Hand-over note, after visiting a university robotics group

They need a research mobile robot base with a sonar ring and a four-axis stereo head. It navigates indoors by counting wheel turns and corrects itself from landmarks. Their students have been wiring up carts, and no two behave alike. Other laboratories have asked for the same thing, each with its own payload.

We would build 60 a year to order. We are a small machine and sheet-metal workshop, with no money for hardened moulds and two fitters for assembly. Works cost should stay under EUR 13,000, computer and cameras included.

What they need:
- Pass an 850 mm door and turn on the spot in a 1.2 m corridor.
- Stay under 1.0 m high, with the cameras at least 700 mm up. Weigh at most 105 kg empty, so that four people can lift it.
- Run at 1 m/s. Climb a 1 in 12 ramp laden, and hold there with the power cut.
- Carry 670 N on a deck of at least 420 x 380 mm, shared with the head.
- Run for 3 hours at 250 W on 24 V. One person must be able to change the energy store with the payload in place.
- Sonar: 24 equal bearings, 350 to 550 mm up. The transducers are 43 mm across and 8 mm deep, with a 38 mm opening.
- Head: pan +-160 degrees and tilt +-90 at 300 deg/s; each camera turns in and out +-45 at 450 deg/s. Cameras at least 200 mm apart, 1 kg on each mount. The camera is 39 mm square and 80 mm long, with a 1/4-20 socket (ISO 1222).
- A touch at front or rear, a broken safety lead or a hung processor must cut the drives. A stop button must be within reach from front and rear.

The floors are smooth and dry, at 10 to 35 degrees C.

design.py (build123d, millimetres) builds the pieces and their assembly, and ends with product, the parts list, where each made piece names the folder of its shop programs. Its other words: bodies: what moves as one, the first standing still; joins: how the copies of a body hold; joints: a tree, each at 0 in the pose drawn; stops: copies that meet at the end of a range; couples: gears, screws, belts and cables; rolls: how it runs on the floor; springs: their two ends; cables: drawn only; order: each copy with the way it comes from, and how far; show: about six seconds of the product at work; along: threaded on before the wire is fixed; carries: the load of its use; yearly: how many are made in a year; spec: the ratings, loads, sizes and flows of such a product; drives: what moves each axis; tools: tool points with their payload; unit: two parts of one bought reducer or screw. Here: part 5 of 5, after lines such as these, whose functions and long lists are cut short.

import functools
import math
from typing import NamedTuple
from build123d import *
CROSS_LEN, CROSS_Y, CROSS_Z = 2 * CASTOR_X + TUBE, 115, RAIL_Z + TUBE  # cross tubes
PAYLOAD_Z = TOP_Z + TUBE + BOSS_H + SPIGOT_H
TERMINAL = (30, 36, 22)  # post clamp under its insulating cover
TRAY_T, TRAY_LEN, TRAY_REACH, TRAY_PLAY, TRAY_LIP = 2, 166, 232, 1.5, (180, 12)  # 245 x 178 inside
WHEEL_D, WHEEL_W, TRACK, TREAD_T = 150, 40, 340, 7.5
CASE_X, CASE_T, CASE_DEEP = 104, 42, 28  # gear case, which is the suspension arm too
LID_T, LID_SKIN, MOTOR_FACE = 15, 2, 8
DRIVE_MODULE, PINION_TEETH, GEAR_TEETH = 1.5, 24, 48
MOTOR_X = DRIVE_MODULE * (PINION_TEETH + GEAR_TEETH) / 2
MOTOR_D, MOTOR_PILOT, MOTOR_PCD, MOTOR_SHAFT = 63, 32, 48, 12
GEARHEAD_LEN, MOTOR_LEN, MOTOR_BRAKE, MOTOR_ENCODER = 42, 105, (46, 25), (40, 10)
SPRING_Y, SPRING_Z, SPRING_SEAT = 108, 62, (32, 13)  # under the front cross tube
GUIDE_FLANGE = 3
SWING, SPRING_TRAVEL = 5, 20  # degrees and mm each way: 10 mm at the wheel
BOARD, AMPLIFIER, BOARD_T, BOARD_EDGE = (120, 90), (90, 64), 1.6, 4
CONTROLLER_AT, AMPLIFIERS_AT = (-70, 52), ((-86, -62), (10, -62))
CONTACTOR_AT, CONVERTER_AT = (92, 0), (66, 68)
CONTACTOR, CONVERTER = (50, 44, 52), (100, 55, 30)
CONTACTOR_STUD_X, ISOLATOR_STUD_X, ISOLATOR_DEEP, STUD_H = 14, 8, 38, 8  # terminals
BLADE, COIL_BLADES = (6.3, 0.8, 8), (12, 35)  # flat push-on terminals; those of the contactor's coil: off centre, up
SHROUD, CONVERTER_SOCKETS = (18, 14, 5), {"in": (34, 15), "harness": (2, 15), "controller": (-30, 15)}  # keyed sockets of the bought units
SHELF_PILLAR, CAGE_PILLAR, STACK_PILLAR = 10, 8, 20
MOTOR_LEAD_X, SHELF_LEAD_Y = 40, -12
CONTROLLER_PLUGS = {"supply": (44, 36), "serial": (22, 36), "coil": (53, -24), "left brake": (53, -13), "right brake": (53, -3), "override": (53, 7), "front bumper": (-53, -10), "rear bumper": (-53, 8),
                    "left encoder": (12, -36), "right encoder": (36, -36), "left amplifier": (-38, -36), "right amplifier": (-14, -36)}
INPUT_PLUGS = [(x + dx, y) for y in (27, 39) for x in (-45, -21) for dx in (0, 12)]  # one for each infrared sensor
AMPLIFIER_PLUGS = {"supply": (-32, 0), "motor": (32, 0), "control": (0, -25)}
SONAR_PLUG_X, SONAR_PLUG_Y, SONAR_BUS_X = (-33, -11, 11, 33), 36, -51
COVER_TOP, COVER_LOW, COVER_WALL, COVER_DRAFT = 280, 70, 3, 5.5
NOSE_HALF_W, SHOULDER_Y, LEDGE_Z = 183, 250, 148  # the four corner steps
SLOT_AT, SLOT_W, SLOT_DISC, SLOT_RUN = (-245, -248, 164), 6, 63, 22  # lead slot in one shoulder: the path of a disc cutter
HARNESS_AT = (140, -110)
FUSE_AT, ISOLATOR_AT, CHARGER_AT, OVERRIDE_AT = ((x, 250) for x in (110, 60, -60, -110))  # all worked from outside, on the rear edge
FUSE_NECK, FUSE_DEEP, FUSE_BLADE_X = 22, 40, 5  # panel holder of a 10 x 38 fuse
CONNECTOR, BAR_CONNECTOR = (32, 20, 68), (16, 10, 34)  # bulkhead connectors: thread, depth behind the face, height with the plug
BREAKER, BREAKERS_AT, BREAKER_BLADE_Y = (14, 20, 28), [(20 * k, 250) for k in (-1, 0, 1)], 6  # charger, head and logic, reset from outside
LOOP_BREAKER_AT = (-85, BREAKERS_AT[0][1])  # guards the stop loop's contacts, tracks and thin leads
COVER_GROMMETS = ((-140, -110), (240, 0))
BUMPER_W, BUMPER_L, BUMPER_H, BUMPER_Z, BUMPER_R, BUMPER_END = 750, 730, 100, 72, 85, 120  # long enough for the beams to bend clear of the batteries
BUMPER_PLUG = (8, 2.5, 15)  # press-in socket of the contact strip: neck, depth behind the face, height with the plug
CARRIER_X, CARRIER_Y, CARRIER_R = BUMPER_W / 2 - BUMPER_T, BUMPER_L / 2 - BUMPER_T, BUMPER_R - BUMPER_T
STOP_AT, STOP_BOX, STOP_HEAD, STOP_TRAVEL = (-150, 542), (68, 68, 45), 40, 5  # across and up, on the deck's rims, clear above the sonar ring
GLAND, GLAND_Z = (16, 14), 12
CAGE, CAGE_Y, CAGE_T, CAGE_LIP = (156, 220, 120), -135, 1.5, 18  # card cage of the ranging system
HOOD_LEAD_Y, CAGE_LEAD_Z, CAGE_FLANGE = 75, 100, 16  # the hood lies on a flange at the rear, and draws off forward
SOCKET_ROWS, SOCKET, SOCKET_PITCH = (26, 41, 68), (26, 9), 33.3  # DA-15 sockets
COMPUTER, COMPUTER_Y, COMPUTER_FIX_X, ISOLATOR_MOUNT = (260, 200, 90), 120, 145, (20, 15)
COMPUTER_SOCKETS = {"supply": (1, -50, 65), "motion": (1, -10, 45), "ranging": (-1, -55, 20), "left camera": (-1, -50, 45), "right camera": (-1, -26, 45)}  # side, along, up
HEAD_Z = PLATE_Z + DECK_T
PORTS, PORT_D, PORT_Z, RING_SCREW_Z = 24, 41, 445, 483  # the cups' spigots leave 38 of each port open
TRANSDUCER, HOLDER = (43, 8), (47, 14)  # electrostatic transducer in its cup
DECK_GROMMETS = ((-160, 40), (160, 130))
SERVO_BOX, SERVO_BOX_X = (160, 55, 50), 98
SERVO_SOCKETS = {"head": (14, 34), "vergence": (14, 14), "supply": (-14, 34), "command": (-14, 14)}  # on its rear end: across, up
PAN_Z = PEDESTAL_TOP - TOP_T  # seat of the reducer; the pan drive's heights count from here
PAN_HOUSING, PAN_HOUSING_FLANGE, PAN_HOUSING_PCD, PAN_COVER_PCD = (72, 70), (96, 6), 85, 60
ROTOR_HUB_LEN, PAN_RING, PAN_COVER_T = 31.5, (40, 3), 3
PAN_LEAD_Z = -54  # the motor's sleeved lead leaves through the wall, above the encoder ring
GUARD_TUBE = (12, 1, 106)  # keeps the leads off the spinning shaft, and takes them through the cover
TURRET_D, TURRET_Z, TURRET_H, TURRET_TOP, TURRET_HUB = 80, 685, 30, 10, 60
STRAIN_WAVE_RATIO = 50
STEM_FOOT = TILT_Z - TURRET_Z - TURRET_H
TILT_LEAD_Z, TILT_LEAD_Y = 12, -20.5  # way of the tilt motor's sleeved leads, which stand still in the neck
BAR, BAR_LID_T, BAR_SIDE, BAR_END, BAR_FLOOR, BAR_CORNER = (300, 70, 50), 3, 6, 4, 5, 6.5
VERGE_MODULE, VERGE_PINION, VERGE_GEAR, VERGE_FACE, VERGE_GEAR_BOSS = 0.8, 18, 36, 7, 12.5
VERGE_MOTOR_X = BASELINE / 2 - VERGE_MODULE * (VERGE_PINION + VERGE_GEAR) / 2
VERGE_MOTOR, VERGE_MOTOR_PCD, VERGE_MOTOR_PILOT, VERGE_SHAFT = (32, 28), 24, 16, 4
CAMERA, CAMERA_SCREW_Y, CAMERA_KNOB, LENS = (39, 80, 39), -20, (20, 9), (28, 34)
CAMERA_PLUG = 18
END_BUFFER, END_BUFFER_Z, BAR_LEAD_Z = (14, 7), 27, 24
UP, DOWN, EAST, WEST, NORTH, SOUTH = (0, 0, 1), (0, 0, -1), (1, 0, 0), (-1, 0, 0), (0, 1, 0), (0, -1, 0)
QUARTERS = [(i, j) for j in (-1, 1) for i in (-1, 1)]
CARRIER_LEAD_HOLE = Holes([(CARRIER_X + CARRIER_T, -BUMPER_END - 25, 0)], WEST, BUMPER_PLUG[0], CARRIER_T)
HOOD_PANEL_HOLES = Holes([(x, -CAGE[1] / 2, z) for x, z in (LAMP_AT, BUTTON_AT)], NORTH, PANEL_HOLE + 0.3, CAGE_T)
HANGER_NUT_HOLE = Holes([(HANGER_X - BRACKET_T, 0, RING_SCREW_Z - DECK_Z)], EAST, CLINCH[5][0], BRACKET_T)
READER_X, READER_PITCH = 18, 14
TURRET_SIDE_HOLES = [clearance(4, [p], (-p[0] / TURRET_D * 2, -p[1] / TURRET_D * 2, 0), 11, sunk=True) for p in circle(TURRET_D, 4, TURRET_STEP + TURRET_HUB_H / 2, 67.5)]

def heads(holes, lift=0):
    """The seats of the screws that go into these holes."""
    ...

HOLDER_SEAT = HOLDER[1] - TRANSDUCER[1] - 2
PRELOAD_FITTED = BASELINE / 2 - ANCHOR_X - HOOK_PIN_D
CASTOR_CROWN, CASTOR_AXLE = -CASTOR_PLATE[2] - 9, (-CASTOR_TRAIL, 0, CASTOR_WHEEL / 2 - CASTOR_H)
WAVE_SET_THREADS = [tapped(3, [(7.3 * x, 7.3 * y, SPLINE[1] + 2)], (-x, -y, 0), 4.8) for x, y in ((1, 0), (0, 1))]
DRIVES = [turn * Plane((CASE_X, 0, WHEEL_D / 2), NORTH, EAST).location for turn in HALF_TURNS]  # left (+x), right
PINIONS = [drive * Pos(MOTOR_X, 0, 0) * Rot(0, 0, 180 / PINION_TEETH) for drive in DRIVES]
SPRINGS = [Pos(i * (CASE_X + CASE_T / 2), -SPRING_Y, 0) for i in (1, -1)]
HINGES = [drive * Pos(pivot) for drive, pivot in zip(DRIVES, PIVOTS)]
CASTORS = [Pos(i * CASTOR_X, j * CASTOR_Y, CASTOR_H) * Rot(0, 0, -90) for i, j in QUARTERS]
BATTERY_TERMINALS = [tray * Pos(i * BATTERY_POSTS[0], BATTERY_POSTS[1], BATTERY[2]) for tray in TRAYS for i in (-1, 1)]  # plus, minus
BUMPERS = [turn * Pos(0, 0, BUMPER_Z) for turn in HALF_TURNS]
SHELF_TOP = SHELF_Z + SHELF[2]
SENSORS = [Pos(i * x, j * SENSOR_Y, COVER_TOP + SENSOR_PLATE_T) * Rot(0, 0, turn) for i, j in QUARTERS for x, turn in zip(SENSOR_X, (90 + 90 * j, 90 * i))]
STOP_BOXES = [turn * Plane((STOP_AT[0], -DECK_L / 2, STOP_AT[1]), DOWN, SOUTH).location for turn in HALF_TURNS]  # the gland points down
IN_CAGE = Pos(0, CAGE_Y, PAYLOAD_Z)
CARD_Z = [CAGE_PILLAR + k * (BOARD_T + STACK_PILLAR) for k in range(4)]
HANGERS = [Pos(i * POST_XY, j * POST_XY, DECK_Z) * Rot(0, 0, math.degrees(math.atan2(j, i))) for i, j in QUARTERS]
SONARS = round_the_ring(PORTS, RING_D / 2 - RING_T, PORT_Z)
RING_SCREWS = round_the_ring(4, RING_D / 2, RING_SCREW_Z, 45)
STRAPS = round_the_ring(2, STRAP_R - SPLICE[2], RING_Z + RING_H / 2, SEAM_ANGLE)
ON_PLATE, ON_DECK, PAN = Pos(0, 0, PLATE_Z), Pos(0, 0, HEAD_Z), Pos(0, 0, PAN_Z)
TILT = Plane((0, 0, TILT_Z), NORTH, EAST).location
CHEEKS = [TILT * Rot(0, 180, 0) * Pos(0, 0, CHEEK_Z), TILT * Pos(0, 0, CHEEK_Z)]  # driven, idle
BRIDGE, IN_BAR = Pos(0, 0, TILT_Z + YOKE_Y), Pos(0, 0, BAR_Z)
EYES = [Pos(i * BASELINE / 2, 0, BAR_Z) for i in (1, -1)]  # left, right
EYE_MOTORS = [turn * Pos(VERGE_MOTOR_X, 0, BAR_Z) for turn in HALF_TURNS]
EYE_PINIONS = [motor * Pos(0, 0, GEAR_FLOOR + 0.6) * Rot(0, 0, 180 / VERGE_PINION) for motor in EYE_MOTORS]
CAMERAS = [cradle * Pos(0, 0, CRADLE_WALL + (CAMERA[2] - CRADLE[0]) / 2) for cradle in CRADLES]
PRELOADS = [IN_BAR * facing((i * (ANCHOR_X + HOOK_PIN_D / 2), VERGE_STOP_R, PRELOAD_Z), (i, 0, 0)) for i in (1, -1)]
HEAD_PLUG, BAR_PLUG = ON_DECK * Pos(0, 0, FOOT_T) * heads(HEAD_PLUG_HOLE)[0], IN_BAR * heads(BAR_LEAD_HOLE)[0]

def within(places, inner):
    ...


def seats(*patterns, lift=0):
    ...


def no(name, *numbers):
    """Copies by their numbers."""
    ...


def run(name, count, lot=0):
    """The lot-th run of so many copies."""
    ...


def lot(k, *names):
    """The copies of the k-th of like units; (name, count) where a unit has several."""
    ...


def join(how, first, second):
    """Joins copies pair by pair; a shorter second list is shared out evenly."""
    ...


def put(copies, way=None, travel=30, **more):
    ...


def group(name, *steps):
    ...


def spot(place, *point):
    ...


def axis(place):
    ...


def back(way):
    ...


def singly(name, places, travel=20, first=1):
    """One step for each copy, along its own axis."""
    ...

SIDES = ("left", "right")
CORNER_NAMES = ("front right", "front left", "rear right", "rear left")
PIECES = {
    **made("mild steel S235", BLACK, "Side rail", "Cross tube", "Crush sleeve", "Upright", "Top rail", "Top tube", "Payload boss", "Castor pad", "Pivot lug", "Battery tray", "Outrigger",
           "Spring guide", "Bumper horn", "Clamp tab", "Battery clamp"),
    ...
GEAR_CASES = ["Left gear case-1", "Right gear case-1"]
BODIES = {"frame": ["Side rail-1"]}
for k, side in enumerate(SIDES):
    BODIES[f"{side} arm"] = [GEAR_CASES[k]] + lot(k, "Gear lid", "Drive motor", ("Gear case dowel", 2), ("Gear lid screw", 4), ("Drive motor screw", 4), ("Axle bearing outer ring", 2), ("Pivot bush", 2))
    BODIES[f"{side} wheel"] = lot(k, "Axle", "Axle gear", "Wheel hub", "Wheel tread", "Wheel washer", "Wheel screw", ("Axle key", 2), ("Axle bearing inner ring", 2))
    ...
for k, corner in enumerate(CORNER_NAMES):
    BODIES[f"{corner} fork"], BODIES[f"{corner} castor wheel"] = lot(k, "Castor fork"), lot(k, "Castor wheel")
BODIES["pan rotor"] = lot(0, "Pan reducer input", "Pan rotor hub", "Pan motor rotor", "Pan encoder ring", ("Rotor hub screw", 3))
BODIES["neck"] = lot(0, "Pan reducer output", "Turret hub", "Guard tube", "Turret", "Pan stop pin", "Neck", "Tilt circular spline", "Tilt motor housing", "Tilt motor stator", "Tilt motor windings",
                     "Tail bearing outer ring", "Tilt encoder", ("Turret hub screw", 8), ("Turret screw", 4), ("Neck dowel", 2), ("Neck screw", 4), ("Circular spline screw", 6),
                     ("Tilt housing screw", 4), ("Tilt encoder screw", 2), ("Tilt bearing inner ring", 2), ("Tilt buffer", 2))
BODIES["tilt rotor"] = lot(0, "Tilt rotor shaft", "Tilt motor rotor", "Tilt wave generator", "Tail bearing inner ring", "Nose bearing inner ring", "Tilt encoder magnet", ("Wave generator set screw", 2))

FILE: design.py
BODIES["crossbar"] = lot(0, "Crossbar", "Crossbar connector", "Crossbar connector nut", "Crossbar lid", "Yoke bridge", "Driven cheek", "Idle cheek", "Tilt stop pin", "Tilt flexspline", "Flexspline ring",
                         "Nose bearing outer ring", ("Tilt bearing outer ring", 2), ("Vergence plate dowel", 4), ("Spring anchor pin", 2),
                         ("Flexspline screw", 6), ("Cheek dowel", 2), ("Cheek screw", 4), ("Crossbar screw", 4), ("Crossbar lid screw", 8), ("Motor cap", 2), ("End buffer", 2), ("Vergence plate", 2),
                         ("Vergence plate screw", 8), ("Vergence motor", 2), ("Vergence motor screw", 4), ("Vergence bearing outer ring", 4))

RAILS, TOP_RAILS = no("Side rail", 1, 2, 1, 2), no("Top rail", 1, 2, 1, 2)
JOINS = [
    # the frame and the posts are MIG welded in jigs
    *[[a, b, "weld"] for a in run("Cross tube", 2) + run("Battery tray", 2) for b in run("Side rail", 2)],
    *[[a, b, "weld"] for a in run("Top tube", 4) for b in run("Top rail", 2)],
    *join("weld", run("Castor pad", 4), RAILS), *join("weld", run("Outrigger", 4), RAILS), *join("weld", run("Bumper horn", 4), RAILS),
    *join("weld", run("Upright", 4), run("Cross tube", 2)), *join("weld", run("Upright", 4), TOP_RAILS),
    *join("weld", run("Pivot lug", 4), ["Cross tube-2"]), *join("weld", run("Spring guide", 2), ["Cross tube-1"]), *join("weld", run("Crush sleeve", 4), no("Cross tube", 1, 2, 1, 2)),
    *join("weld", run("Payload boss", 8), TOP_RAILS), *join("weld", run("Payload boss", 8, 1), run("Top tube", 4)), *join("weld", run("Clamp tab", 4), no("Top tube", 1, 4)),
    *join("weld", run("Post foot", 4), run("Post", 4)), *join("weld", run("Post cap", 4), run("Post", 4)),
    *join("press", run("Shelf nut", 4), ["Power shelf-1"]), *join("press", run("Hanger nut", 4), run("Ring hanger", 4)), *join("press", run("Cage nut", 4) + run("Cage standoff", 4), ["Cage chassis-1"]),
    # each battery stands in its tray, where the clamp's sponge pad holds it down
    *join("rests", run("Battery", 2), run("Battery tray", 2)), *join("clamp", run("Battery terminal", 4), run("Battery", 2)), *join("glue", run("Clamp pad", 2), run("Battery clamp", 2)),
    *join("press", run("Bumper connector", 2), run("Bumper carrier", 2)), *join("glue", run("Bumper contact strip", 2), run("Bumper carrier", 2)), *join("glue", run("Bumper foam", 2), run("Bumper carrier", 2)),
    *join("glue", no("Suspension buffer", 1, 3), run("Spring guide", 2)), *join("press", no("Suspension buffer", 2, 4), run("Suspension stop bolt", 2)), *join("glue", run("Tilt buffer", 2), ["Neck-1"]),
    *join("snap", run("Pivot clip", 2), run("Pivot pin", 2)), *join("snap", run("Shelf grommet", 2), ["Power shelf-1"]),
    *join("snap", run("Cover grommet", 2), ["Cover-1"]), *join("snap", run("Cage grommet", 4), ["Cage hood-1", "Cage chassis-1"]), *join("snap", run("Deck grommet", 2), ["Deck plate-1"]),
    # where screws turn with a shaft or take the floor's shocks; the glue is a thread lock that a key undoes
    *join("glue", run("Wheel screw", 2), run("Axle", 2)), *join("glue", run("Pinion screw", 2), run("Drive motor shaft", 2)), *join("glue", run("Spindle screw", 2), run("Vergence spindle", 2)),
    *join("glue", run("Pinion set screw", 2), run("Vergence pinion", 2)), *join("glue", run("Wave generator set screw", 2), ["Tilt wave generator-1"]),
    *join("glue", run("Suspension stop bolt", 2), run("Spring guide", 2)), *join("glue", run("Castor nut", 16), run("Castor bolt", 16)), *join("glue", run("Carrier nut", 8), run("Carrier screw", 8)),
    # transducers and their cups are set in silicone
    *join("glue", run("Transducer cup", PORTS), run("Sonar ring", 2)), *join("glue", run("Sonar transducer", PORTS), run("Transducer cup", PORTS)),
    *join("overmould", run("Wheel tread", 2), run("Wheel hub", 2)),
    *join("press", run("Pivot bush", 4), GEAR_CASES), *join("press", run("Gear case dowel", 4), GEAR_CASES),
    *join("press", run("Axle key", 4), run("Axle", 2)), *join("press", run("Pinion key", 2), run("Drive motor shaft", 2)), *join("press", run("Spindle key", 2), run("Vergence spindle", 2)),
    # one ring of each bearing is pressed; the other slides on to its seat
    *join("press", run("Axle bearing inner ring", 4), run("Axle", 2)), *join("press", run("Tilt bearing outer ring", 2), ["Driven cheek-1", "Idle cheek-1"]),
    *join("press", run("Vergence bearing outer ring", 4), ["Crossbar-1"]), ["Nose bearing outer ring-1", "Flexspline ring-1", "press"], ["Tail bearing inner ring-1", "Tilt rotor shaft-1", "press"],
    # stators, rotors and encoder targets are bonded, as their makers ask, and so is the ring that locates the tilt rotor
    ["Pan motor stator-1", "Pan housing-1", "glue"], ["Pan motor rotor-1", "Pan rotor hub-1", "glue"], ["Pan encoder ring-1", "Pan rotor hub-1", "glue"],
    ["Tilt motor stator-1", "Tilt motor housing-1", "glue"], ["Tilt motor rotor-1", "Tilt rotor shaft-1", "glue"], ["Tilt encoder magnet-1", "Tilt rotor shaft-1", "glue"],
    ["Tail bearing outer ring-1", "Tilt motor housing-1", "glue"], ["Guard tube-1", "Turret hub-1", "glue"], *join("glue", run("Motor cap", 2), ["Crossbar lid-1"]),
    ["Pan buffer-1", "Pan stop sleeve-1", "press"], ["Pan stop pin-1", "Turret-1", "press"], ["Tilt stop pin-1", "Driven cheek-1", "press"], *join("press", run("Vergence stop pin", 2), run("Camera cradle", 2)),
    *join("press", run("Neck dowel", 2), ["Neck-1"]), *join("press", run("Cheek dowel", 2), ["Yoke bridge-1"]), *join("press", run("Vergence plate dowel", 4) + run("Spring anchor pin", 2), ["Crossbar-1"]),
]


def hinge(name, on, moves, at, way, swing=0):
    return {"name": name, "type": "hinge", "on": on, "moves": moves, "at": at, "axis": list(way), **({"range": [-swing, swing]} if swing else {})}


JOINTS = [
    hinge("pan", "frame", "neck", spot(PAN), UP, 160),
    hinge("pan rotor", "frame", "pan rotor", spot(PAN), UP),
    hinge("tilt", "neck", "crossbar", spot(TILT), EAST, 90),
    hinge("tilt rotor", "neck", "tilt rotor", spot(TILT), EAST),
]
for k, side in enumerate(SIDES):
    JOINTS += [
        # the wheel rides over a sill and droops into a dip; the arm rests between its spring and the floor
        {**hinge(f"{side} suspension", "frame", f"{side} arm", spot(HINGES[k], 0, 0, CASE_T / 2), EAST, SWING), "holds_by": "load"},
        hinge(f"{side} wheel", f"{side} arm", f"{side} wheel", spot(DRIVES[k], 0, 0, TRACK / 2 - CASE_X), EAST),
        hinge(f"{side} pinion", f"{side} arm", f"{side} pinion", spot(PINIONS[k]), EAST),
        hinge(f"{side} vergence", "crossbar", f"{side} camera", spot(EYES[k]), UP, 45),
        hinge(f"{side} vergence pinion", "crossbar", f"{side} vergence pinion", spot(EYE_MOTORS[k]), UP),
        {"name": f"stop {k + 1}", "type": "slide", "on": "frame", "moves": f"stop button {k + 1}", "at": spot(STOP_BOXES[k]), "axis": back(axis(STOP_BOXES[k])), "range": [0, STOP_TRAVEL],
         "holds_by": lot(k, "Emergency stop button", "Emergency stop box")},
    ]
for k, corner in enumerate(CORNER_NAMES):
    JOINTS += [hinge(f"{corner} swivel", "frame", f"{corner} fork", spot(CASTORS[k]), UP), hinge(f"{corner} castor", f"{corner} fork", f"{corner} castor wheel", spot(CASTORS[k], *CASTOR_AXLE), EAST)]


def drive_unit(k):
    out, side = axis(DRIVES[k]), SIDES[k]
    inward, keyed = back(out), [0, out[0], 0]
    bearing = lambda n: [f"Axle bearing {part} ring-{2 * k + n}" for part in ("outer", "inner")]
    return group(
        f"{side} drive",
        put(GEAR_CASES[k]), put(f"Pivot bush-{2 * k + 1}", inward), put(f"Pivot bush-{2 * k + 2}", out), put(lot(k, ("Gear case dowel", 2)), inward),
        group(f"{side} axle", put(lot(k, "Axle")), put(f"Axle key-{2 * k + 1}", keyed, 10), put(lot(k, "Axle gear"), out, 70), put(bearing(1), inward), put(bearing(2), out, 50)),
        put(f"@{side} axle", inward, 90),
        group(f"{side} motor", put(lot(k, "Gear lid")), put(lot(k, "Drive motor", "Drive motor shaft"), inward, 50), put(lot(k, ("Drive motor screw", 4)), out),
              put(lot(k, "Pinion key"), PINIONS[k].x_axis.direction, 20), put(lot(k, "Motor pinion"), out), put(lot(k, "Pinion washer"), out), put(lot(k, "Pinion screw"), out)),
        put(f"@{side} motor", inward, 50), put(lot(k, ("Gear lid screw", 4)), inward), put(f"Axle key-{2 * k + 2}", keyed, 10),
        group(f"{side} wheel", put(lot(k, "Wheel hub")), put(lot(k, "Wheel tread"), in_place="poured")),
        put(f"@{side} wheel", out, 50), put(lot(k, "Wheel washer"), out), put(lot(k, "Wheel screw"), out))


def hang_drive(k):
    out = axis(DRIVES[k])
    return [drive_unit(k), put(lot(k, "Wheel spring"), DOWN, 150), put(f"@{SIDES[k]} drive", DOWN, 160), put(lot(k, "Pivot pin"), out, 80), put(lot(k, "Pivot clip"), DOWN),
            group(f"{SIDES[k]} stop bolt", put(lot(k, "Suspension stop bolt")), put(f"Suspension buffer-{2 * k + 2}", UP, 70)), put(f"@{SIDES[k]} stop bolt", DOWN, 80)]


def battery(k):
    """Battery and clamp go in, and come out, through the cover's opening."""
    ahead = [0, 2 * k - 1, 0]
    return [group(f"battery {k + 1}", put(lot(k, "Battery")), put(run("Battery terminal", 2, k), UP)), put(f"@battery {k + 1}", path=[[0, 0, TRAY_LIP[1] + 1], [0, 220 * ahead[1], 0]]),
            group(f"clamp {k + 1}", put(lot(k, "Battery clamp")), put(lot(k, "Clamp pad"), DOWN)), put(f"@clamp {k + 1}", path=[[0, 0, 0.5], [0, 120 * ahead[1], 0]]),
            put(run("Clamp washer", 2, k), ahead, 110), put(run("Battery clamp screw", 2, k), ahead, 120)]


def bumper(k):
    ahead, name = [0, 2 * k - 1, 0], ("front bumper", "rear bumper")[k]
    steps = [put(lot(k, "Bumper carrier")), put(lot(k, "Bumper beam"), back(ahead)), put(run("Beam screw", 4, k), ahead), put(lot(k, "Bumper connector"), [ahead[1], 0, 0])]
    for n in (2 * k, 2 * k + 1):
        out = [QUARTERS[n][0], 0, 0]
        steps += [group(f"mount {n + 1}", put(lot(n, "Bumper mount")), put(lot(n, "Mount sleeve"), UP, 90)),
                  put(f"@mount {n + 1}", back(out)), put(run("Carrier screw", 2, n), out, 40), put(run("Carrier nut", 2, n), back(out))]
    return [group(name, *steps, put(lot(k, "Bumper contact strip"), ahead, 220), put(lot(k, "Bumper foam"), ahead, 240)), put(f"@{name}", ahead, 260),
            put(run("Mount washer", 2, k), UP), put(run("Mount screw", 2, k), UP, 100)]


def eye(k):
    side = SIDES[k]
    return [
        *(put([f"Vergence bearing {part} ring-{2 * k + n}" for part in ("outer", "inner")], UP, 60) for n in (1, 2)),
        put(lot(k, ("Vergence plate dowel", 2), "Spring anchor pin"), UP, 50),
        group(f"{side} cradle", put(lot(k, "Camera cradle")), put(lot(k, "Vergence stop pin"), UP), put(lot(k, "Vergence spindle"), UP), put(lot(k, ("Cradle screw", 3)), UP)),
        put(f"@{side} cradle", DOWN), put(lot(k, "Vergence spring"), UP, 50),
        put(lot(k, "Spindle key"), path=[[3, 0, 0], [0, 0, 50]]), put(lot(k, "Vergence gear"), UP, 50), put(lot(k, "Spindle washer"), UP, 40), put(lot(k, "Spindle screw"), UP, 40),
        group(f"{side} vergence motor", put(lot(k, "Vergence plate")), put(lot(k, "Vergence motor", "Vergence motor shaft"), UP), put(lot(k, ("Vergence motor screw", 2)), DOWN), put(lot(k, "Vergence pinion"), DOWN),
              put(lot(k, "Pinion set screw"), EYE_PINIONS[k].x_axis.direction)),
        put(f"@{side} vergence motor", UP, 50), put(lot(k, ("Vergence plate screw", 4)), UP, 40),
    ]


def camera(k):
    return [group(f"{SIDES[k]} camera", put(lot(k, "Camera")), put(lot(k, "Lens", "Lens glass"), SOUTH)), put(f"@{SIDES[k]} camera", SOUTH, 110), put(lot(k, "Camera screw"), DOWN)]


ORDER = [
    put(run("Side rail", 2)), put(run("Castor pad", 4), DOWN), put(no("Outrigger", 1, 3), WEST), put(no("Outrigger", 2, 4), EAST), put(run("Bumper horn", 4), DOWN),
    put(run("Battery tray", 2), UP, 130), put(run("Cross tube", 2), UP), put(run("Crush sleeve", 4), UP), put(run("Pivot lug", 4), DOWN), put(run("Spring guide", 2), DOWN, 60),
    put(run("Upright", 4), UP), put(run("Top rail", 2), UP), put(run("Top tube", 4), UP), put(run("Payload boss", 16), UP),
    put(run("Clamp tab", 2), SOUTH), put(run("Clamp tab", 2, 1), NORTH),
    *(put(lot(k, "Castor plate", "Castor fork", "Castor wheel"), DOWN) for k in range(4)), put(run("Castor bolt", 16), UP, 70),
    *(put(no("Castor nut", *range(first, 17, 2)), path=[[0, 0, -10], [way * 40, 0, 0], [0, 0, -90]]) for first, way in ((1, -1), (2, 1))),
    group("power shelf", put("Power shelf-1"), put(run("Shelf nut", 4), UP), put(run("Shelf grommet", 2), UP), put(run("Shelf pillar", 12), UP), put(["Controller board-1", *run("Amplifier board", 2)], UP),
          put(run("Board screw", 12), UP), put(["Contactor-1", "Converter-1"], UP), put(run("Unit screw", 4), UP)),
    put("@power shelf", path=[[0, 0, 4], [0, -300, 0]]), put(run("Shelf bolt", 4), DOWN, 50),
    put(no("Suspension buffer", 1, 3), DOWN, 90), *hang_drive(0), *hang_drive(1),
    group("cover", put("Cover-1"), put(run("Cover grommet", 2), UP), put(["Battery isolator switch-1", "Harness connector-1", "Charging socket-1", "Bumper override button-1", "Main fuse-1"], UP, 55),
          put([*run("Bulkhead nut", 2), "Charging socket nut-1", "Override button nut-1", "Fuse holder nut-1"], DOWN, 50),
          put([*run("Circuit breaker", 3), "Stop loop breaker-1"], DOWN), put(run("Breaker nut", 4), UP),
          *(step for k in range(4) for step in (
              group(f"{CORNER_NAMES[k]} sensors", put(lot(k, "Sensor plate")), *(put(lot(n, "Infrared sensor", "Infrared lens window"), UP) for n in (2 * k, 2 * k + 1)), put(run("Infrared sensor nut", 2, k), DOWN)),
              put(f"@{CORNER_NAMES[k]} sensors", UP))),
          put(run("Cover screw", 8), UP), put(run("Cover nut", 8), DOWN)),
    put("@cover", UP, 240), put(run("Cover washer", 8), UP),
    *battery(0), *battery(1), *bumper(0), *bumper(1),
    group("card cage", put("Cage chassis-1"), put(run("Cage nut", 2), NORTH, 10), put(run("Cage nut", 2, 1), DOWN, 10), put(run("Cage standoff", 4), DOWN),
          put("Cage grommet-3", WEST), put("Cage grommet-4", EAST),
          *(step for k in range(3) for step in (put(lot(k, "Sonar board"), UP, 120), put(run("Card pillar", 4, k), UP, 120))), put("Controller board-2", UP, 60), put(run("Board screw", 4, 3), UP, 60)),
    put("@card cage", UP), put(run("Cage screw", 4), UP, 130),
    group("hood", put("Cage hood-1"), put(run("Sensor socket", 3), NORTH), put(run("Socket screw", 6), SOUTH), put(["Pilot lamp-1", "Reset button-1"], SOUTH), put(run("Panel nut", 2), NORTH),
          put(run("Cage grommet", 2), UP)),
    put("@hood", SOUTH, 250), put(run("Hood screw", 2), SOUTH), put(run("Hood screw", 2, 1), UP),
    put(run("Computer mount", 4), UP), put("Computer-1", UP), put(run("Computer nut", 4), UP),
    *(step for k in range(4) for step in (group(f"post {k + 1}", put(lot(k, "Post")), put(lot(k, "Post foot"), DOWN), put(lot(k, "Post cap"), UP)), put(f"@post {k + 1}", UP))),
    put(run("Post screw", 8), UP),
    group("sonar ring", put(run("Sonar ring", 2)), *(step for k, strap in enumerate(STRAPS) for step in (put(lot(k, "Ring strap"), back(axis(strap))), put(run("Strap screw", 6, k), axis(strap)))),
          *(put(lot(k, "Transducer cup"), back(axis(place))) for k, place in enumerate(SONARS)),
          *(put(lot(k, "Sonar transducer"), back(axis(place))) for k, place in enumerate(SONARS)),
          *(step for k, seat in enumerate(within(HANGERS, seats(HANGER_NUT_HOLE))) for step in (
              group(f"hanger {k + 1}", put(lot(k, "Ring hanger")), put(lot(k, "Hanger nut"), axis(seat), 10)), put(f"@hanger {k + 1}", UP, 40))),
          *singly("Ring screw", RING_SCREWS)),
    put("@sonar ring", UP, 100),
    group("head",
          put("Pan housing-1"), put(["Pan motor stator-1", "Pan motor windings-1"], UP, 60),
          group("pan reducer", put(["Pan reducer-1", "Pan reducer output-1", "Pan reducer input-1"]), put("Pan rotor hub-1", DOWN), put(run("Rotor hub screw", 3), DOWN, 40), put("Pan motor rotor-1", DOWN, 40)),
          put("@pan reducer", UP, 80), put(run("Pan reducer screw", 7), UP), put("Pan stop sleeve-1", UP), put("Pan stop screw-1", UP), put("Pan buffer-1", UP), put("Pan encoder ring-1", DOWN),
          group("pan cover", put("Pan cover-1"), put("Pan encoder reader-1", UP), put(run("Pan reader screw", 2), DOWN)), put("@pan cover", DOWN), put(run("Pan cover screw", 4), DOWN),
          put("Pedestal top-1", UP, 40), put(run("Pan housing screw", 4), DOWN, 80),
          group("turret hub", put("Turret hub-1"), put("Guard tube-1", DOWN)), put("@turret hub", UP, 120), put(run("Turret hub screw", 8), UP),
          group("pedestal tube", put("Pedestal tube-1"), put("Head connector-1", NORTH), put("Bulkhead nut-3", path=[[0, -30, 0], [0, 0, -70]])),
          put("@pedestal tube", DOWN, 100), put("Pedestal foot-1", DOWN), put(run("Pedestal tie screw", 4), DOWN, 160),
          group("neck",
                put("Neck-1"), put(run("Neck dowel", 2), DOWN), put("Turret-1", DOWN), put(run("Neck screw", 4), DOWN, 40), put("Pan stop pin-1", DOWN),
                put("Tilt circular spline-1", EAST, 60), put(run("Circular spline screw", 6), EAST, 60), put(run("Tilt buffer", 2), WEST),
                group("driven cheek", put("Driven cheek-1"), put(["Tilt bearing outer ring-1", "Tilt bearing inner ring-1"], EAST), put("Tilt stop pin-1", EAST), put("Tilt flexspline-1", EAST),
                      put("Flexspline ring-1", EAST, 40), put(run("Flexspline screw", 6), WEST), put(["Nose bearing outer ring-1", "Nose bearing inner ring-1"], EAST)),
                put("@driven cheek", WEST, 50),
                group("tilt motor", put("Tilt motor housing-1"), put(["Tilt motor stator-1", "Tilt motor windings-1"], WEST),
                      group("tilt rotor", put("Tilt rotor shaft-1"), put("Tilt motor rotor-1", EAST), put(["Tail bearing outer ring-1", "Tail bearing inner ring-1"], EAST),
                            put("Tilt encoder magnet-1", EAST), put("Tilt wave generator-1", WEST), *singly("Wave generator set screw", within([TILT], seats(*WAVE_SET_THREADS)))),
                      put("@tilt rotor", WEST, 40), put("Tilt encoder-1", EAST), put(run("Tilt encoder screw", 2), EAST)),
                put("@tilt motor", EAST, 70), put(run("Tilt housing screw", 4), EAST),
                group("idle cheek", put("Idle cheek-1"), put(["Tilt bearing outer ring-2", "Tilt bearing inner ring-2"], WEST)), put("@idle cheek", EAST),
                put("Yoke bridge-1", UP), *singly("Cheek dowel", CHEEKS, 30), put(run("Cheek screw", 2), WEST), put(run("Cheek screw", 2, 1), EAST)),
          put("@neck", UP, 40), *singly("Turret screw", seats(*TURRET_SIDE_HOLES)),
          group("crossbar", put("Crossbar-1"), put("Crossbar connector-1", NORTH), put("Crossbar connector nut-1", path=[[0, -15, 0], [0, 0, 45]]), *eye(0), *eye(1),
                put("End buffer-1", EAST), put("End buffer-2", WEST)),
          put("@crossbar", UP, 70), put(run("Crossbar screw", 4), UP, 60),
          group("crossbar lid", put("Crossbar lid-1"), put(run("Motor cap", 2), UP)), put("@crossbar lid", UP), put(run("Crossbar lid screw", 8), UP)),
    group("deck", put("Deck plate-1"), put(["Front rim-1", "Rear rim-1"], DOWN, 50), put(run("Rim screw", 4), DOWN), put(run("Side rim", 2), UP, 50), put(no("Rim screw", *range(5, 11)), UP, 50),
          *(step for k in range(2) for step in (
              put(lot(k, "Emergency stop box", "Emergency stop button"), axis(STOP_BOXES[k])), put(run("Stop box screw", 2, k), back(axis(STOP_BOXES[k]))))),
          put(run("Deck grommet", 2), UP), put("Head amplifier-1", UP, 50), put(no("Unit screw", 5, 6), UP, 50), put("@head", UP, 50), put(run("Head screw", 4), DOWN)),
    put("@deck", UP, 40), put(run("Deck screw", 4), UP, 50), *camera(0), *camera(1),
]


# ================================================================ cables
def lead(d, colour, *way, bend=3.5):
    """A cable through corner points, each rounded to so many diameters. A point is on the frame unless it comes as (body, point)."""
    bodies, points = zip(*((p[0], Vector(p[1])) if isinstance(p[0], str) else ("frame", Vector(p)) for p in (p if isinstance(p, tuple) else tuple(p) for p in way)))
    legs = [b - a for a, b in zip(points, points[1:])]
    turns = [0, *(math.tan(math.radians(a.get_angle(b)) / 2) for a, b in zip(legs, legs[1:])), 0]
    through = [(bodies[0], points[0], legs[0])]
    for k in range(1, len(legs)):
        reach = turns[k] and turns[k] * min(bend * d, legs[k - 1].length / (turns[k - 1] + turns[k]), legs[k].length / (turns[k] + turns[k + 1]))
        through += [(bodies[k], points[k] - legs[k - 1].normalized() * reach, legs[k - 1]), (bodies[k], points[k] + legs[k].normalized() * reach, legs[k])]
    through.append((bodies[-1], points[-1], legs[-1]))
    kept = [a for k, a in enumerate(through) if k == 0 or (a[1] - through[k - 1][1]).length > 0.05]
    return {"d": d, "finish": f"{colour} plastic", "through": [[body, [round(v, 2) for v in p], [round(v, 3) for v in heading.normalized()]] for body, p, heading in kept]}


def up_to(point, z):
    """Out of a socket that faces up or down."""
    return [tuple(point), (point[0], point[1], z)]


def down_to(point, z):
    return up_to(point, z)[::-1]


def on(body, *points):
    return [(body, tuple(p)) for p in points]


def beside(point, dx=0, dy=0):
    return (point[0] + dx, point[1] + dy, point[2])


RED, BLUE, GREY, SOOT = "#d8203c", "#2c48c8", "#9aa6bd", "#16161c"
BOARD_TOP, RANGER_Z = SHELF_TOP + SHELF_PILLAR + BOARD_T, CARD_Z[3] + BOARD_T
BASE = {name: (CONTROLLER_AT[0] + x, CONTROLLER_AT[1] + y, BOARD_TOP) for name, (x, y) in CONTROLLER_PLUGS.items()}
RANGER = {name: tuple(spot(IN_CAGE, x, y, RANGER_Z)) for name, (x, y) in CONTROLLER_PLUGS.items()}
BRIDGES = [{name: (at[0] + x, at[1] + y, BOARD_TOP) for name, (x, y) in AMPLIFIER_PLUGS.items()} for at in AMPLIFIERS_AT]
FRONT_PLUS, FRONT_MINUS, REAR_PLUS, REAR_MINUS = (tuple(spot(terminal, 0, 0, TERMINAL[2])) for terminal in BATTERY_TERMINALS)
FUSE_OUT, FUSE_IN = ((FUSE_AT[0] + i * FUSE_BLADE_X, FUSE_AT[1], COVER_TOP - FUSE_DEEP - BLADE[2]) for i in (-1, 1))
LIVE, SWITCHED = ((CONTACTOR_AT[0] + i * CONTACTOR_STUD_X, CONTACTOR_AT[1], SHELF_TOP + CONTACTOR[2] + STUD_H - 3) for i in (-1, 1))
COIL_LOW, COIL_HIGH = ((CONTACTOR_AT[0] + i * COIL_BLADES[0], CONTACTOR_AT[1] - CONTACTOR[1] / 2 - BLADE[2], SHELF_TOP + COIL_BLADES[1]) for i in (-1, 1))
ISOLATOR_OUT, ISOLATOR_IN = ((ISOLATOR_AT[0] + i * ISOLATOR_STUD_X, ISOLATOR_AT[1], COVER_TOP - ISOLATOR_DEEP) for i in (-1, 1))
CHARGER, OVERRIDE = (*CHARGER_AT, COVER_TOP - 18), (*OVERRIDE_AT, COVER_TOP - 16)
HARNESS_LOW, HARNESS_TOP = (*HARNESS_AT, COVER_TOP - CONNECTOR[1]), (*HARNESS_AT, COVER_TOP + CONNECTOR[2])
(CHARGE_OUT, CHARGE_IN), (HEAD_OUT, HEAD_IN), (LOGIC_OUT, LOGIC_IN), (LOOP_OUT, LOOP_IN) = (
    [(x, y + j * BREAKER_BLADE_Y, COVER_TOP - COVER_WALL - BREAKER[2] - BLADE[2]) for j in (-1, 1)] for x, y in (*BREAKERS_AT, LOOP_BREAKER_AT))
DC = {name: (CONVERTER_AT[0] + x, CONVERTER_AT[1] + CONVERTER[1] / 2, SHELF_TOP + z) for name, (x, z) in CONVERTER_SOCKETS.items()}
PC = {name: (i * COMPUTER[0] / 2, COMPUTER_Y + y, PAYLOAD_Z + ISOLATOR_MOUNT[1] + z) for name, (i, y, z) in COMPUTER_SOCKETS.items()}
SERVO = {name: (SERVO_BOX_X - y, SERVO_BOX[0] / 2, HEAD_Z + z) for name, (y, z) in SERVO_SOCKETS.items()}
CAGE_SIDE, CAGE_WAY_Z, HOOD_TOP = CAGE[0] / 2, PAYLOAD_Z + CAGE_LEAD_Z, PAYLOAD_Z + CAGE[2]
COIL_Z, PAN_COVER_Z = COIL_LOW[2], PAN_Z - PAN_HOUSING[1] - PAN_COVER_T
(LEFT_BUSH, RIGHT_BUSH), (CAMERA_BUSH, AMPLIFIER_BUSH) = COVER_GROMMETS, DECK_GROMMETS


def past_the_clamp(x, z, y=243):
    """From the cover's rear edge, round the end of the battery clamp and under the top frame."""
    return [(x, y, z), (x, 175, z)]


def into(socket, dx=0, dy=0):
    """Straight into a socket in an upright face, from so far off."""
    return [beside(socket, dx, dy), socket]


def behind_converter(socket, z):
    return [(socket[0], 122, z), (socket[0], 122, socket[2]), socket]


POWER = [
    lead(5, SOOT, *up_to(FRONT_PLUS, 222), (-150, -100, 222), (-150, 100, 222), *down_to(REAR_MINUS, 222)),  # series link
    lead(5, RED, *up_to(REAR_PLUS, 217), *down_to(FUSE_IN, 217)),
    lead(5, RED, *up_to(FUSE_OUT, 215), *down_to(ISOLATOR_IN, 215)),
    lead(5, RED, *up_to(ISOLATOR_OUT, 224), *past_the_clamp(88, 224, 238), (LIVE[0], 100, 226), (LIVE[0], 40, LIVE[2]), beside(LIVE, dy=3)),
    lead(3, RED, *up_to(beside(ISOLATOR_IN, dy=2), 231), (45, 272, 231), (0, 272, 231), *down_to(CHARGE_IN, 231)),
    lead(3, RED, *up_to(CHARGE_OUT, 231), *down_to(beside(CHARGER, 4), 231)),
    lead(3, SOOT, *up_to(beside(CHARGER, -4), 230), *past_the_clamp(-88, 230, 250), (-20, 110, 229), (50, -120, 229), *down_to(beside(FRONT_MINUS, -6, 7), 229)),
    lead(3, RED, *up_to(beside(ISOLATOR_OUT, dy=2), 231), *down_to(LOGIC_IN, 231)),
    lead(3, RED, *up_to(beside(LOGIC_OUT, 1.5), 231), *past_the_clamp(87, 231, 238), *behind_converter(beside(DC["in"], -3), 212)),
    lead(3, SOOT, *up_to(beside(FRONT_MINUS, 6, 7), 214), (130, -60, 214), (130, 70, 214), *behind_converter(beside(DC["in"], 3), 200)),
    *(cable for k, plugs in enumerate(BRIDGES) for cable in (
        lead(3.5, RED, beside(SWITCHED, 2 - 4 * k, -2), beside(SWITCHED, 2 - 4 * k, -38 + 5 * k), (0, -40 + 5 * k, 220), *down_to(beside(plugs["supply"], dy=2.5), 220)),
        lead(3.5, SOOT, *up_to(beside(FRONT_MINUS, -6, 7 * k - 7), 221 - 6 * k), (30, -105 + 5 * k, 221 - 6 * k), *down_to(beside(plugs["supply"], dy=-2.5), 221 - 6 * k)),
        lead(3, GREY, *up_to(BASE[f"{SIDES[k]} amplifier"], 198), *down_to(plugs["control"], 198)))),
    lead(3, RED, beside(SWITCHED, dy=3), beside(SWITCHED, dy=30), (100, 100, 230), *past_the_clamp(100, 230, 225)[::-1], (85, 264, 227), (25, 264, 227), *down_to(HEAD_IN, 227)),
    lead(3, RED, *up_to(HEAD_OUT, 229), (25, 236, 227), *past_the_clamp(94, 234, 234), (150, 20, 231), *down_to(beside(HARNESS_LOW, 7), 231)),
    lead(3, SOOT, *up_to(beside(FRONT_MINUS, 6, -7), 222), *down_to(beside(HARNESS_LOW, 7, -7), 222)),
    lead(4, BLUE, *behind_converter(DC["harness"], 206)[::-1], (160, 70, 205), (160, -80, 205), *down_to(beside(HARNESS_LOW, 0, -8), 205)),
    lead(3, RED, *behind_converter(DC["controller"], 200)[::-1], *down_to(BASE["supply"], 200)),
    lead(3, GREY, *up_to(BASE["serial"], 233), (20, -20, 233), *down_to(beside(HARNESS_LOW, -7), 233)),
]

def motor_leads(k):
    """Armature, encoder and brake of one wheel. They rise through the shelf, and flex as the arm swings."""
    i, arm, side = 2 * k - 1, f"{SIDES[k]} arm", SIDES[k]
    x, y, top, can = i * MOTOR_LEAD_X, -i * MOTOR_X, WHEEL_D / 2 + MOTOR_D / 2, GEARHEAD_LEN + MOTOR_LEN + MOTOR_FACE - CASE_X
    brake, tail = i * (can + MOTOR_BRAKE[1] / 2), i * (can + MOTOR_BRAKE[1] + MOTOR_ENCODER[1] / 2)
    rise = lambda dx, dy, z: [(x + dx * i, SHELF_LEAD_Y + dy, top + 26), (x + dx * i, SHELF_LEAD_Y + dy, z)]
    return [lead(5, SOOT, *on(arm, (x, y, top), (x, y, top + 20)), *rise(-3, 0, 205), *down_to(BRIDGES[k]["motor"], 205)),
            lead(3, GREY, *on(arm, (tail, y, WHEEL_D / 2 + MOTOR_ENCODER[0] / 2), (tail, y, top + 14)), *rise(3.5, -2, 192), *down_to(BASE[f"{side} encoder"], 192)),
            lead(2.5, BLUE, *on(arm, (brake, y, WHEEL_D / 2 + MOTOR_BRAKE[0] / 2), (brake, y, top + 14)), *rise(3, 3, 210), *down_to(BASE[f"{side} brake"], 210))]


def bumper_lead(k):
    i = 1 - 2 * k
    x, y, _ = spot(BUMPERS[k], CARRIER_X - BUMPER_PLUG[2], CARRIER_LEAD_HOLE.spots[0][1], 0)
    return lead(2.5, GREY, (x, y, BUMPER_Z), (x - 6 * i, y, BUMPER_Z), (x - 16 * i, y, 58), (i * 285, y, 58), (i * 285, -i * 75, 200), (i * 180, -i * 75, 200),
                *([(150, 30, 233), (-40, 60, 233)] if i > 0 else []), *down_to(BASE[("front bumper", "rear bumper")[k]], 233 - 33 * k))


def gland(k, across=0, out=0):
    return tuple(spot(STOP_BOXES[k], STOP_BOX[0] / 2 + GLAND[1] + out, across, GLAND_Z))


STOP_LOOP = [
    lead(3, RED, *up_to(beside(LOGIC_OUT, -1.5), 222), *down_to(LOOP_IN, 222)),
    lead(2.5, RED, *up_to(LOOP_OUT, 233), *past_the_clamp(-94, 233, 225), (LEFT_BUSH[0] + 4, LEFT_BUSH[1], 231), (LEFT_BUSH[0] + 4, LEFT_BUSH[1], 320), (-152, -180, 400),
         gland(0, -2, 45), gland(0, -2), bend=8),
    lead(2.5, RED, gland(0, 2), gland(0, 2, 10), gland(1, 2, 10), gland(1, 2)),  # under the deck, above the sonar leads
    lead(2.5, RED, gland(1, -2), gland(1, -2, 10), (*RIGHT_BUSH, 484), (*RIGHT_BUSH, 215), (180, -48, COIL_Z), *into(beside(COIL_HIGH, 1.5), dy=-18), bend=6),
    lead(2.5, BLUE, *into(COIL_LOW, dy=-10)[::-1], (20, -40, COIL_Z), *down_to(beside(BASE["coil"], dy=-2.5), COIL_Z)),
    lead(2.5, RED, *into(beside(COIL_HIGH, -1.5), dy=-14)[::-1], (16, -44, COIL_Z), *down_to(BASE["coil"], COIL_Z + 4)),
    lead(2.5, GREY, *up_to(OVERRIDE, 226), *past_the_clamp(OVERRIDE[0], 226, 200)[1:], (-60, 110, 216), *down_to(BASE["override"], 216)),
    *(bumper_lead(k) for k in range(2)),
]


def into_cage(i, dy, dz, plug, outside=30):
    """Through the bush in one side of the cage, and down into a socket of the ranging controller."""
    return [(i * (CAGE_SIDE + outside), CAGE_Y + dy, CAGE_WAY_Z + dz), (i * (CAGE_SIDE - 20), CAGE_Y + dy, CAGE_WAY_Z + dz), *down_to(plug, CAGE_WAY_Z + dz)]


def infrared_lead(n):
    (i, j), m = QUARTERS[n // 2], n % 2
    nose, y = spot(SENSORS[n], 0, 0, -12), -SHOULDER_Y
    end = into_cage(i, 3.2 * j * (1 - m) + 2.5 * m * j, 3.2 * (2 * m - 1) * (0.6 + 0.4 * m), tuple(spot(IN_CAGE, *INPUT_PLUGS[n], RANGER_Z)))
    if (i, j) == (-1, -1):  # these two pass under the cover by its slot
        x, z, bush = SLOT_AT[0] - 10 - 15 * m, SLOT_AT[2], (LEFT_BUSH[0] - 3, LEFT_BUSH[1] + 4 * m - 2)
        return lead(3, GREY, *up_to(nose, 240), (x - 20, y - 65, 205), (x, y - 50, z), (x, y + 40, z), (x + 20, -165 + 5 * m, 215), (*bush, 215), (*bush, 330), *end, bend=10)
    return lead(3, GREY, *up_to(nose, 215 + 15 * m), (i * (335 + 10 * m), j * 285, 215 + 15 * m), (i * (335 + 10 * m), j * 235, 335), (i * (300 + 8 * m), j * 205, 390 + 6 * m),
                *([(i * (305 + 5 * m), 70, 400), (i * 190, -30, 400)] if j > 0 else [(i * 240, -160, 392 + 6 * m)]), *end, bend=20)


def sonar_lead(k):
    """Each half of the ring comes in by its own bush; each board serves four ports on either side."""
    j, n = 1 if k < PORTS / 2 else -1, k % (PORTS // 2)
    fan = math.radians(15 + 30 * n)
    x, y = 5.2 * j * math.sin(fan), CAGE_Y + j * (HOOD_LEAD_Y - 5.2 * math.cos(fan))
    plug = spot(IN_CAGE, j * SONAR_PLUG_X[3 - n % 4], j * SONAR_PLUG_Y, CARD_Z[n // 4] + BOARD_T + 3)
    rise = 455 + 2 * n
    return lead(2, (RED, SOOT)[k % 2], spot(SONARS[k], 15, 0, -HOLDER_SEAT - TRANSDUCER[1]), spot(SONARS[k], 15, 0, -22), spot(SONARS[k], 32, rise - PORT_Z, -45),
                (x, y, rise), (x, y, HOOD_TOP - 20), (plug[0], CAGE_Y + j * HOOD_LEAD_Y, plug[2] + 18), (plug[0], CAGE_Y + j * HOOD_LEAD_Y, plug[2]), plug)


def to_head_plug(n, x, *start):
    """Inside the pedestal, down at x and into the back of its connector; n numbers the cable in the bundle."""
    _, rear, z = spot(HEAD_PLUG * Pos(0, 0, -CONNECTOR[1]))
    return [*start, *((u, y, z + 6 - 4 * n) for u, y in ((x, 0), (x / 5, rear - 20), (x / 5, rear)))]


def down_the_axis(dx):
    top = TURRET_Z + TURRET_H - TURRET_TOP
    return on("neck", (dx, 0, top + 5), (dx, 0, top - GUARD_TUBE[2] - 5))


def vergence_lead(k):
    i, rear = 1 - 2 * k, BAR[1] / 2 - BAR_CONNECTOR[1]
    inside = [(i * (VERGE_MOTOR_X - VERGE_MOTOR[0] / 2), 0, 35), (i * 70, 0, 35), (i * 35, 0, BAR_LEAD_Z), (2 * i, 0, BAR_LEAD_Z), (2 * i, rear, BAR_LEAD_Z)]
    return lead(3, GREY, *on("crossbar", *(spot(IN_BAR, *p) for p in inside)))


def camera_lead(k):
    """Its slack lies on the deck behind the pedestal: enough to wrap round the neck at full pan."""
    body, (x, y, z) = f"{SIDES[k]} camera", spot(CAMERAS[k], 0, CAMERA[1] / 2 + CAMERA_PLUG, -6)
    hang = ([(20, 150, 745), (-75, 150, 560), (-60, 195, 520), (-180, 180, 520), (-222, 120, 522), (-205, 60, 545)],
            [(x, 125, 680), (x, 110, 530), (-30, 140, 528), (-60, 180, 528), (-170, 165, 528), (-195, 95, 535)])[k]
    bush = (CAMERA_BUSH[0] + 3.2 - 6.4 * k, CAMERA_BUSH[1])
    socket = PC[f"{SIDES[k]} camera"]
    return lead(6, SOOT, *on(body, (x, y, z), (x, y + 60, z)), *hang, (*bush, 580), (*bush, 440), (-185, socket[1], 400), *into(socket, -55), bend=12)


HEAD = [
    lead(3, SOOT, *to_head_plug(3, -45, (-21, 0, PAN_Z + PAN_LEAD_Z + 1.2), (-45, 0, PAN_Z + PAN_LEAD_Z - 0.6), (-45, 0, PAN_COVER_Z - 20))),
    lead(3, GREY, *to_head_plug(2, READER_X, (READER_X, 0, PAN_COVER_Z + PAN_COVER_T), (READER_X, 0, PAN_COVER_Z - 20))),
    lead(2.5, SOOT, *to_head_plug(1, -1.5, *on("neck", spot(TILT, -1.2, -18.4, TILT_LEAD_Z + 0.8), spot(TILT, -1.2, 8 - STEM_FOOT, TILT_LEAD_Z)), *down_the_axis(-1.5))),
    lead(1.6, GREY, *to_head_plug(0, 1.8, *on("neck", spot(TILT, 1, -16.3, 26.5), spot(TILT, 1, TILT_LEAD_Y, 23), spot(TILT, 1.3, TILT_LEAD_Y + 0.5, TILT_LEAD_Z - 0.5), spot(TILT, 1.3, 6 - STEM_FOOT, TILT_LEAD_Z)),
                                  *down_the_axis(1.8))),
    lead(8, GREY, spot(HEAD_PLUG, 0, 0, CONNECTOR[2]), spot(HEAD_PLUG, 0, 0, CONNECTOR[2] + 35), *into(SERVO["head"], dy=80)),
    lead(5, GREY, *on("crossbar", spot(BAR_PLUG, 0, 0, BAR_CONNECTOR[2]), spot(BAR_PLUG, 0, 0, BAR_CONNECTOR[2] + 50)), (-55, 125, 760), (-100, 85, 640), (-105, 75, 530), (-60, 120, 519), (-10, 185, 519),
         (70, 185, 521), *into(SERVO["vergence"], dy=50), bend=10),
    *(vergence_lead(k) for k in range(2)), *(camera_lead(k) for k in range(2)),
]

BAY = [
    lead(5, GREY, *up_to(beside(HARNESS_TOP, 5, -4), 400), (250, -120, 400), (345, -130, 330), (345, -40, 300), (260, 40, 395), *into(PC["supply"], 45), bend=20),
    lead(5, GREY, *up_to(beside(HARNESS_TOP, 5, 4), 385), (245, -100, 385), (330, -100, 320), (300, -30, 300), (180, 0, 440), (AMPLIFIER_BUSH[0], AMPLIFIER_BUSH[1] + 3, 450),
         (AMPLIFIER_BUSH[0], AMPLIFIER_BUSH[1] + 3, SERVO["supply"][2]), *into(SERVO["supply"], dy=53), bend=20),
    lead(4, SOOT, *up_to(beside(HARNESS_TOP, -4, -4), 385), (150, -190, 385), (125, -320, 290), (115, -335, 215), (180, -335, 170), (255, -325, 215), (215, -318, 295), (130, -260, 300), (115, -190, 340),
         *into_cage(1, -4.5, 0, RANGER["supply"], 37), bend=20),
    lead(4, BLUE, *into(PC["motion"], 45)[::-1], (AMPLIFIER_BUSH[0] + 25, 150, 420), (AMPLIFIER_BUSH[0], AMPLIFIER_BUSH[1] - 3, 470), (AMPLIFIER_BUSH[0], AMPLIFIER_BUSH[1] - 3, SERVO["command"][2] + 4),
         *into(SERVO["command"], dy=35), bend=4),
    lead(3, SOOT, *into(PC["ranging"], -40)[::-1], (-170, -70, 300), (-110, -90, 300), *into_cage(-1, 0, 0, RANGER["serial"]), bend=15),
    *(lead(3, GREY, *up_to(beside(RANGER["left amplifier"], 3 * k - 3), CAGE_WAY_Z - 8), (-69, CAGE_Y + 5 * k - 5, CAGE_WAY_Z - 8), (-69, CAGE_Y + 5 * k - 5, z), (SONAR_BUS_X, CAGE_Y + 5 * k - 5, z))
      for k, z in enumerate(PAYLOAD_Z + z + BOARD_T + 3 for z in CARD_Z[:3])),
    *(lead(1.6, RED, spot(IN_CAGE * seat, 0, 0, -16), spot(IN_CAGE * seat, 0, 0, -30), (spot(IN_CAGE * seat)[0] * 0.8, CAGE_Y - 58, CAGE_WAY_Z - 4), *down_to(RANGER[f"{side} encoder"], CAGE_WAY_Z - 4))
      for side, seat in zip(SIDES, heads(HOOD_PANEL_HOLES))),
    *(lead(3, GREY, (0, CAGE_Y - CAGE[1] / 2 + CAGE_T + 10, z), (0, CAGE_Y - CAGE[1] / 2 + 22, z), (22 + 4 * k, CAGE_Y - 88, z + 6), (22 + 4 * k, CAGE_Y - 60, CAGE_WAY_Z + 6), *down_to(beside(RANGER["right amplifier"], 3 * k - 3), CAGE_WAY_Z + 6))
      for k, z in enumerate(PAYLOAD_Z + z for z in SOCKET_ROWS)),
]

# Supply rails
#   24 V, 50 Ah: two batteries in series, 30 A fuse, isolator (POWER, 6 mm2). The charging socket taps it after the fuse, through a 10 A breaker.
#   24 V drive rail, 15 A rated and 35 A for a second: through the contactor to both amplifier boards (2.5 mm2) and, by a 10 A breaker and the harness connector, to the head's amplifier.
#   24 V logic rail, 8 A: from the isolator through a 10 A breaker to the converter and, by a 1.5 A breaker, to the stop loop.
#   12 V, 8 A: converter, harness connector, computer; the computer feeds both cameras. The infrared sensors take it behind a 0.5 A resettable fuse on the ranging controller.
#   5 V, 10 A: converter, both controllers; each has a 1.1 A resettable fuse ahead of its own parts, and of the wheel encoders or the three sonar boards.
# Drivers and inputs
#   Wheel motors, 6 A rated and 11 A peak: one amplifier board each; their encoders and brakes: base controller (motor_leads).
#   Pan, tilt and vergence motors and encoders: four-axis head amplifier (HEAD), commanded by the computer's motion card (BAY, blue).
#   Stop loop (STOP_LOOP), 0.9 A: its breaker, both stop buttons, then the contactor's coil and both brakes side by side, then on the base controller the bumper relay's contact and a switch
#     that only a running processor keeps closed. Whatever opens it cuts the drives and lets the brakes' springs on: 20 N m at the wheels, against 9.9 laden on a 1 in 12 ramp.
#   Bumper strips: the relay's current runs out and back through all four wires of each, so a touch, a broken lead or a pulled plug drops it. The override button bridges
#     its contact while it is held, to back the base off.
#   Sonar transducers: eight to a sonar board (sonar_lead). Infrared sensors, lamp, reset button and spare sockets: ranging controller.
#   Cameras: the computer's frame grabber (camera_lead). Both controllers talk to the computer by RS-232.
CABLES = [*POWER, *motor_leads(0), *motor_leads(1), *STOP_LOOP, *BAY, *map(infrared_lead, range(len(SENSORS))), *map(sonar_lead, range(PORTS)), *HEAD]

WHEEL_TORQUE = {"rated": 6.5, "peak": 12, "speed": 764, "brake": True}  # the gearhead's 3.4 N m through 2:1; 764 degrees a second is 1 m/s

product = {
    "name": "Research mobile robot base with sonar ring and stereo head",
    "yearly": 60,
    "pieces": PIECES,
    "bodies": BODIES,
    "joins": JOINS,
    "joints": JOINTS,
    "stops": [{"joint": f"{side} suspension", "at": way * SWING, "between": [GEAR_CASES[k], f"Suspension buffer-{2 * k + n}"]} for k, side in enumerate(SIDES) for way, n in ((-1, 1), (1, 2))],
    "couples": [
        {"follows": "pan rotor", "drive": "pan", "ratio": -STRAIN_WAVE_RATIO, "between": ["Pan reducer input-1", "Pan reducer output-1"], "unit": True},
        {"follows": "tilt rotor", "drive": "tilt", "ratio": -STRAIN_WAVE_RATIO, "between": ["Tilt wave generator-1", "Tilt flexspline-1"], "unit": True},
        *({"follows": f"{side} pinion", "drive": f"{side} wheel", "ratio": -GEAR_TEETH / PINION_TEETH, "between": lot(k, "Motor pinion", "Axle gear")} for k, side in enumerate(SIDES)),
        *({"follows": f"{side} vergence pinion", "drive": f"{side} vergence", "ratio": -VERGE_GEAR / VERGE_PINION, "between": lot(k, "Vergence pinion", "Vergence gear")} for k, side in enumerate(SIDES)),
    ],
    "drives": [
        *({"joint": f"{side} wheel", "by": lot(k, "Drive motor", "Drive motor shaft"), **WHEEL_TORQUE} for k, side in enumerate(SIDES)),
        {"joint": "pan", "by": ["Pan motor stator-1", "Pan motor rotor-1"], "rated": 5.4, "peak": 18, "speed": 300},
        {"joint": "tilt", "by": ["Tilt motor stator-1", "Tilt motor rotor-1"], "rated": 3.5, "peak": 10, "speed": 300},
        *({"joint": f"{side} vergence", "by": lot(k, "Vergence motor", "Vergence motor shaft"), "rated": 0.4, "peak": 0.8, "speed": 450} for k, side in enumerate(SIDES)),
    ],
    "springs": [
        *({"copy": f"Wheel spring-{k + 1}", "from": ["frame", spot(SPRINGS[k], 0, 0, CROSS_Z - GUIDE_FLANGE)], "to": [f"{side} arm", spot(SPRINGS[k], 0, 0, SPRING_Z)]} for k, side in enumerate(SIDES)),
        *({"copy": f"Vergence spring-{k + 1}", "from": ["crossbar", spot(PRELOADS[k])], "to": [f"{side} camera", spot(PRELOADS[k], 0, 0, PRELOAD_FITTED)]} for k, side in enumerate(SIDES)),
    ],
    "rolls": {"along": list(SOUTH), "wheels": [[f"{side} wheel", f"Wheel tread-{k + 1}"] for k, side in enumerate(SIDES)] + [[f"{corner} castor", f"Castor wheel-{k + 1}"] for k, corner in enumerate(CORNER_NAMES)]},
    "tools": [{"on": f"Camera cradle-{k + 1}", "at": spot(CAMERAS[k]), "payload_kg": 0.75} for k in range(2)],  # with the camera and lens that are drawn, 1 kg on each mount
    "carries": [{"on": ["Deck plate-1"], "newtons": 670}],
    "cables": CABLES,
    "order": ORDER,
    "show": [
        {"move": {"roll": 600, "left vergence": -12, "right vergence": 12}, "seconds": 1.6},
        {"move": {"tilt": 40, "pan": -85}, "seconds": 1},
        {"move": {"pan": 85, "left vergence": -35, "right vergence": 35}, "seconds": 1.6},
        {"move": {"pan": 0, "tilt": -50, "left vergence": 25, "right vergence": 25}, "seconds": 1},
        {"move": {"roll": 0, "tilt": 0, "left vergence": 0, "right vergence": 0}, "seconds": 1.4},
    ],
    "spec": {"size": [BUMPER_W, BUMPER_L, 890], "grams": 94000, "volts": 24, "watts": 250, "run_hours": 3},
}
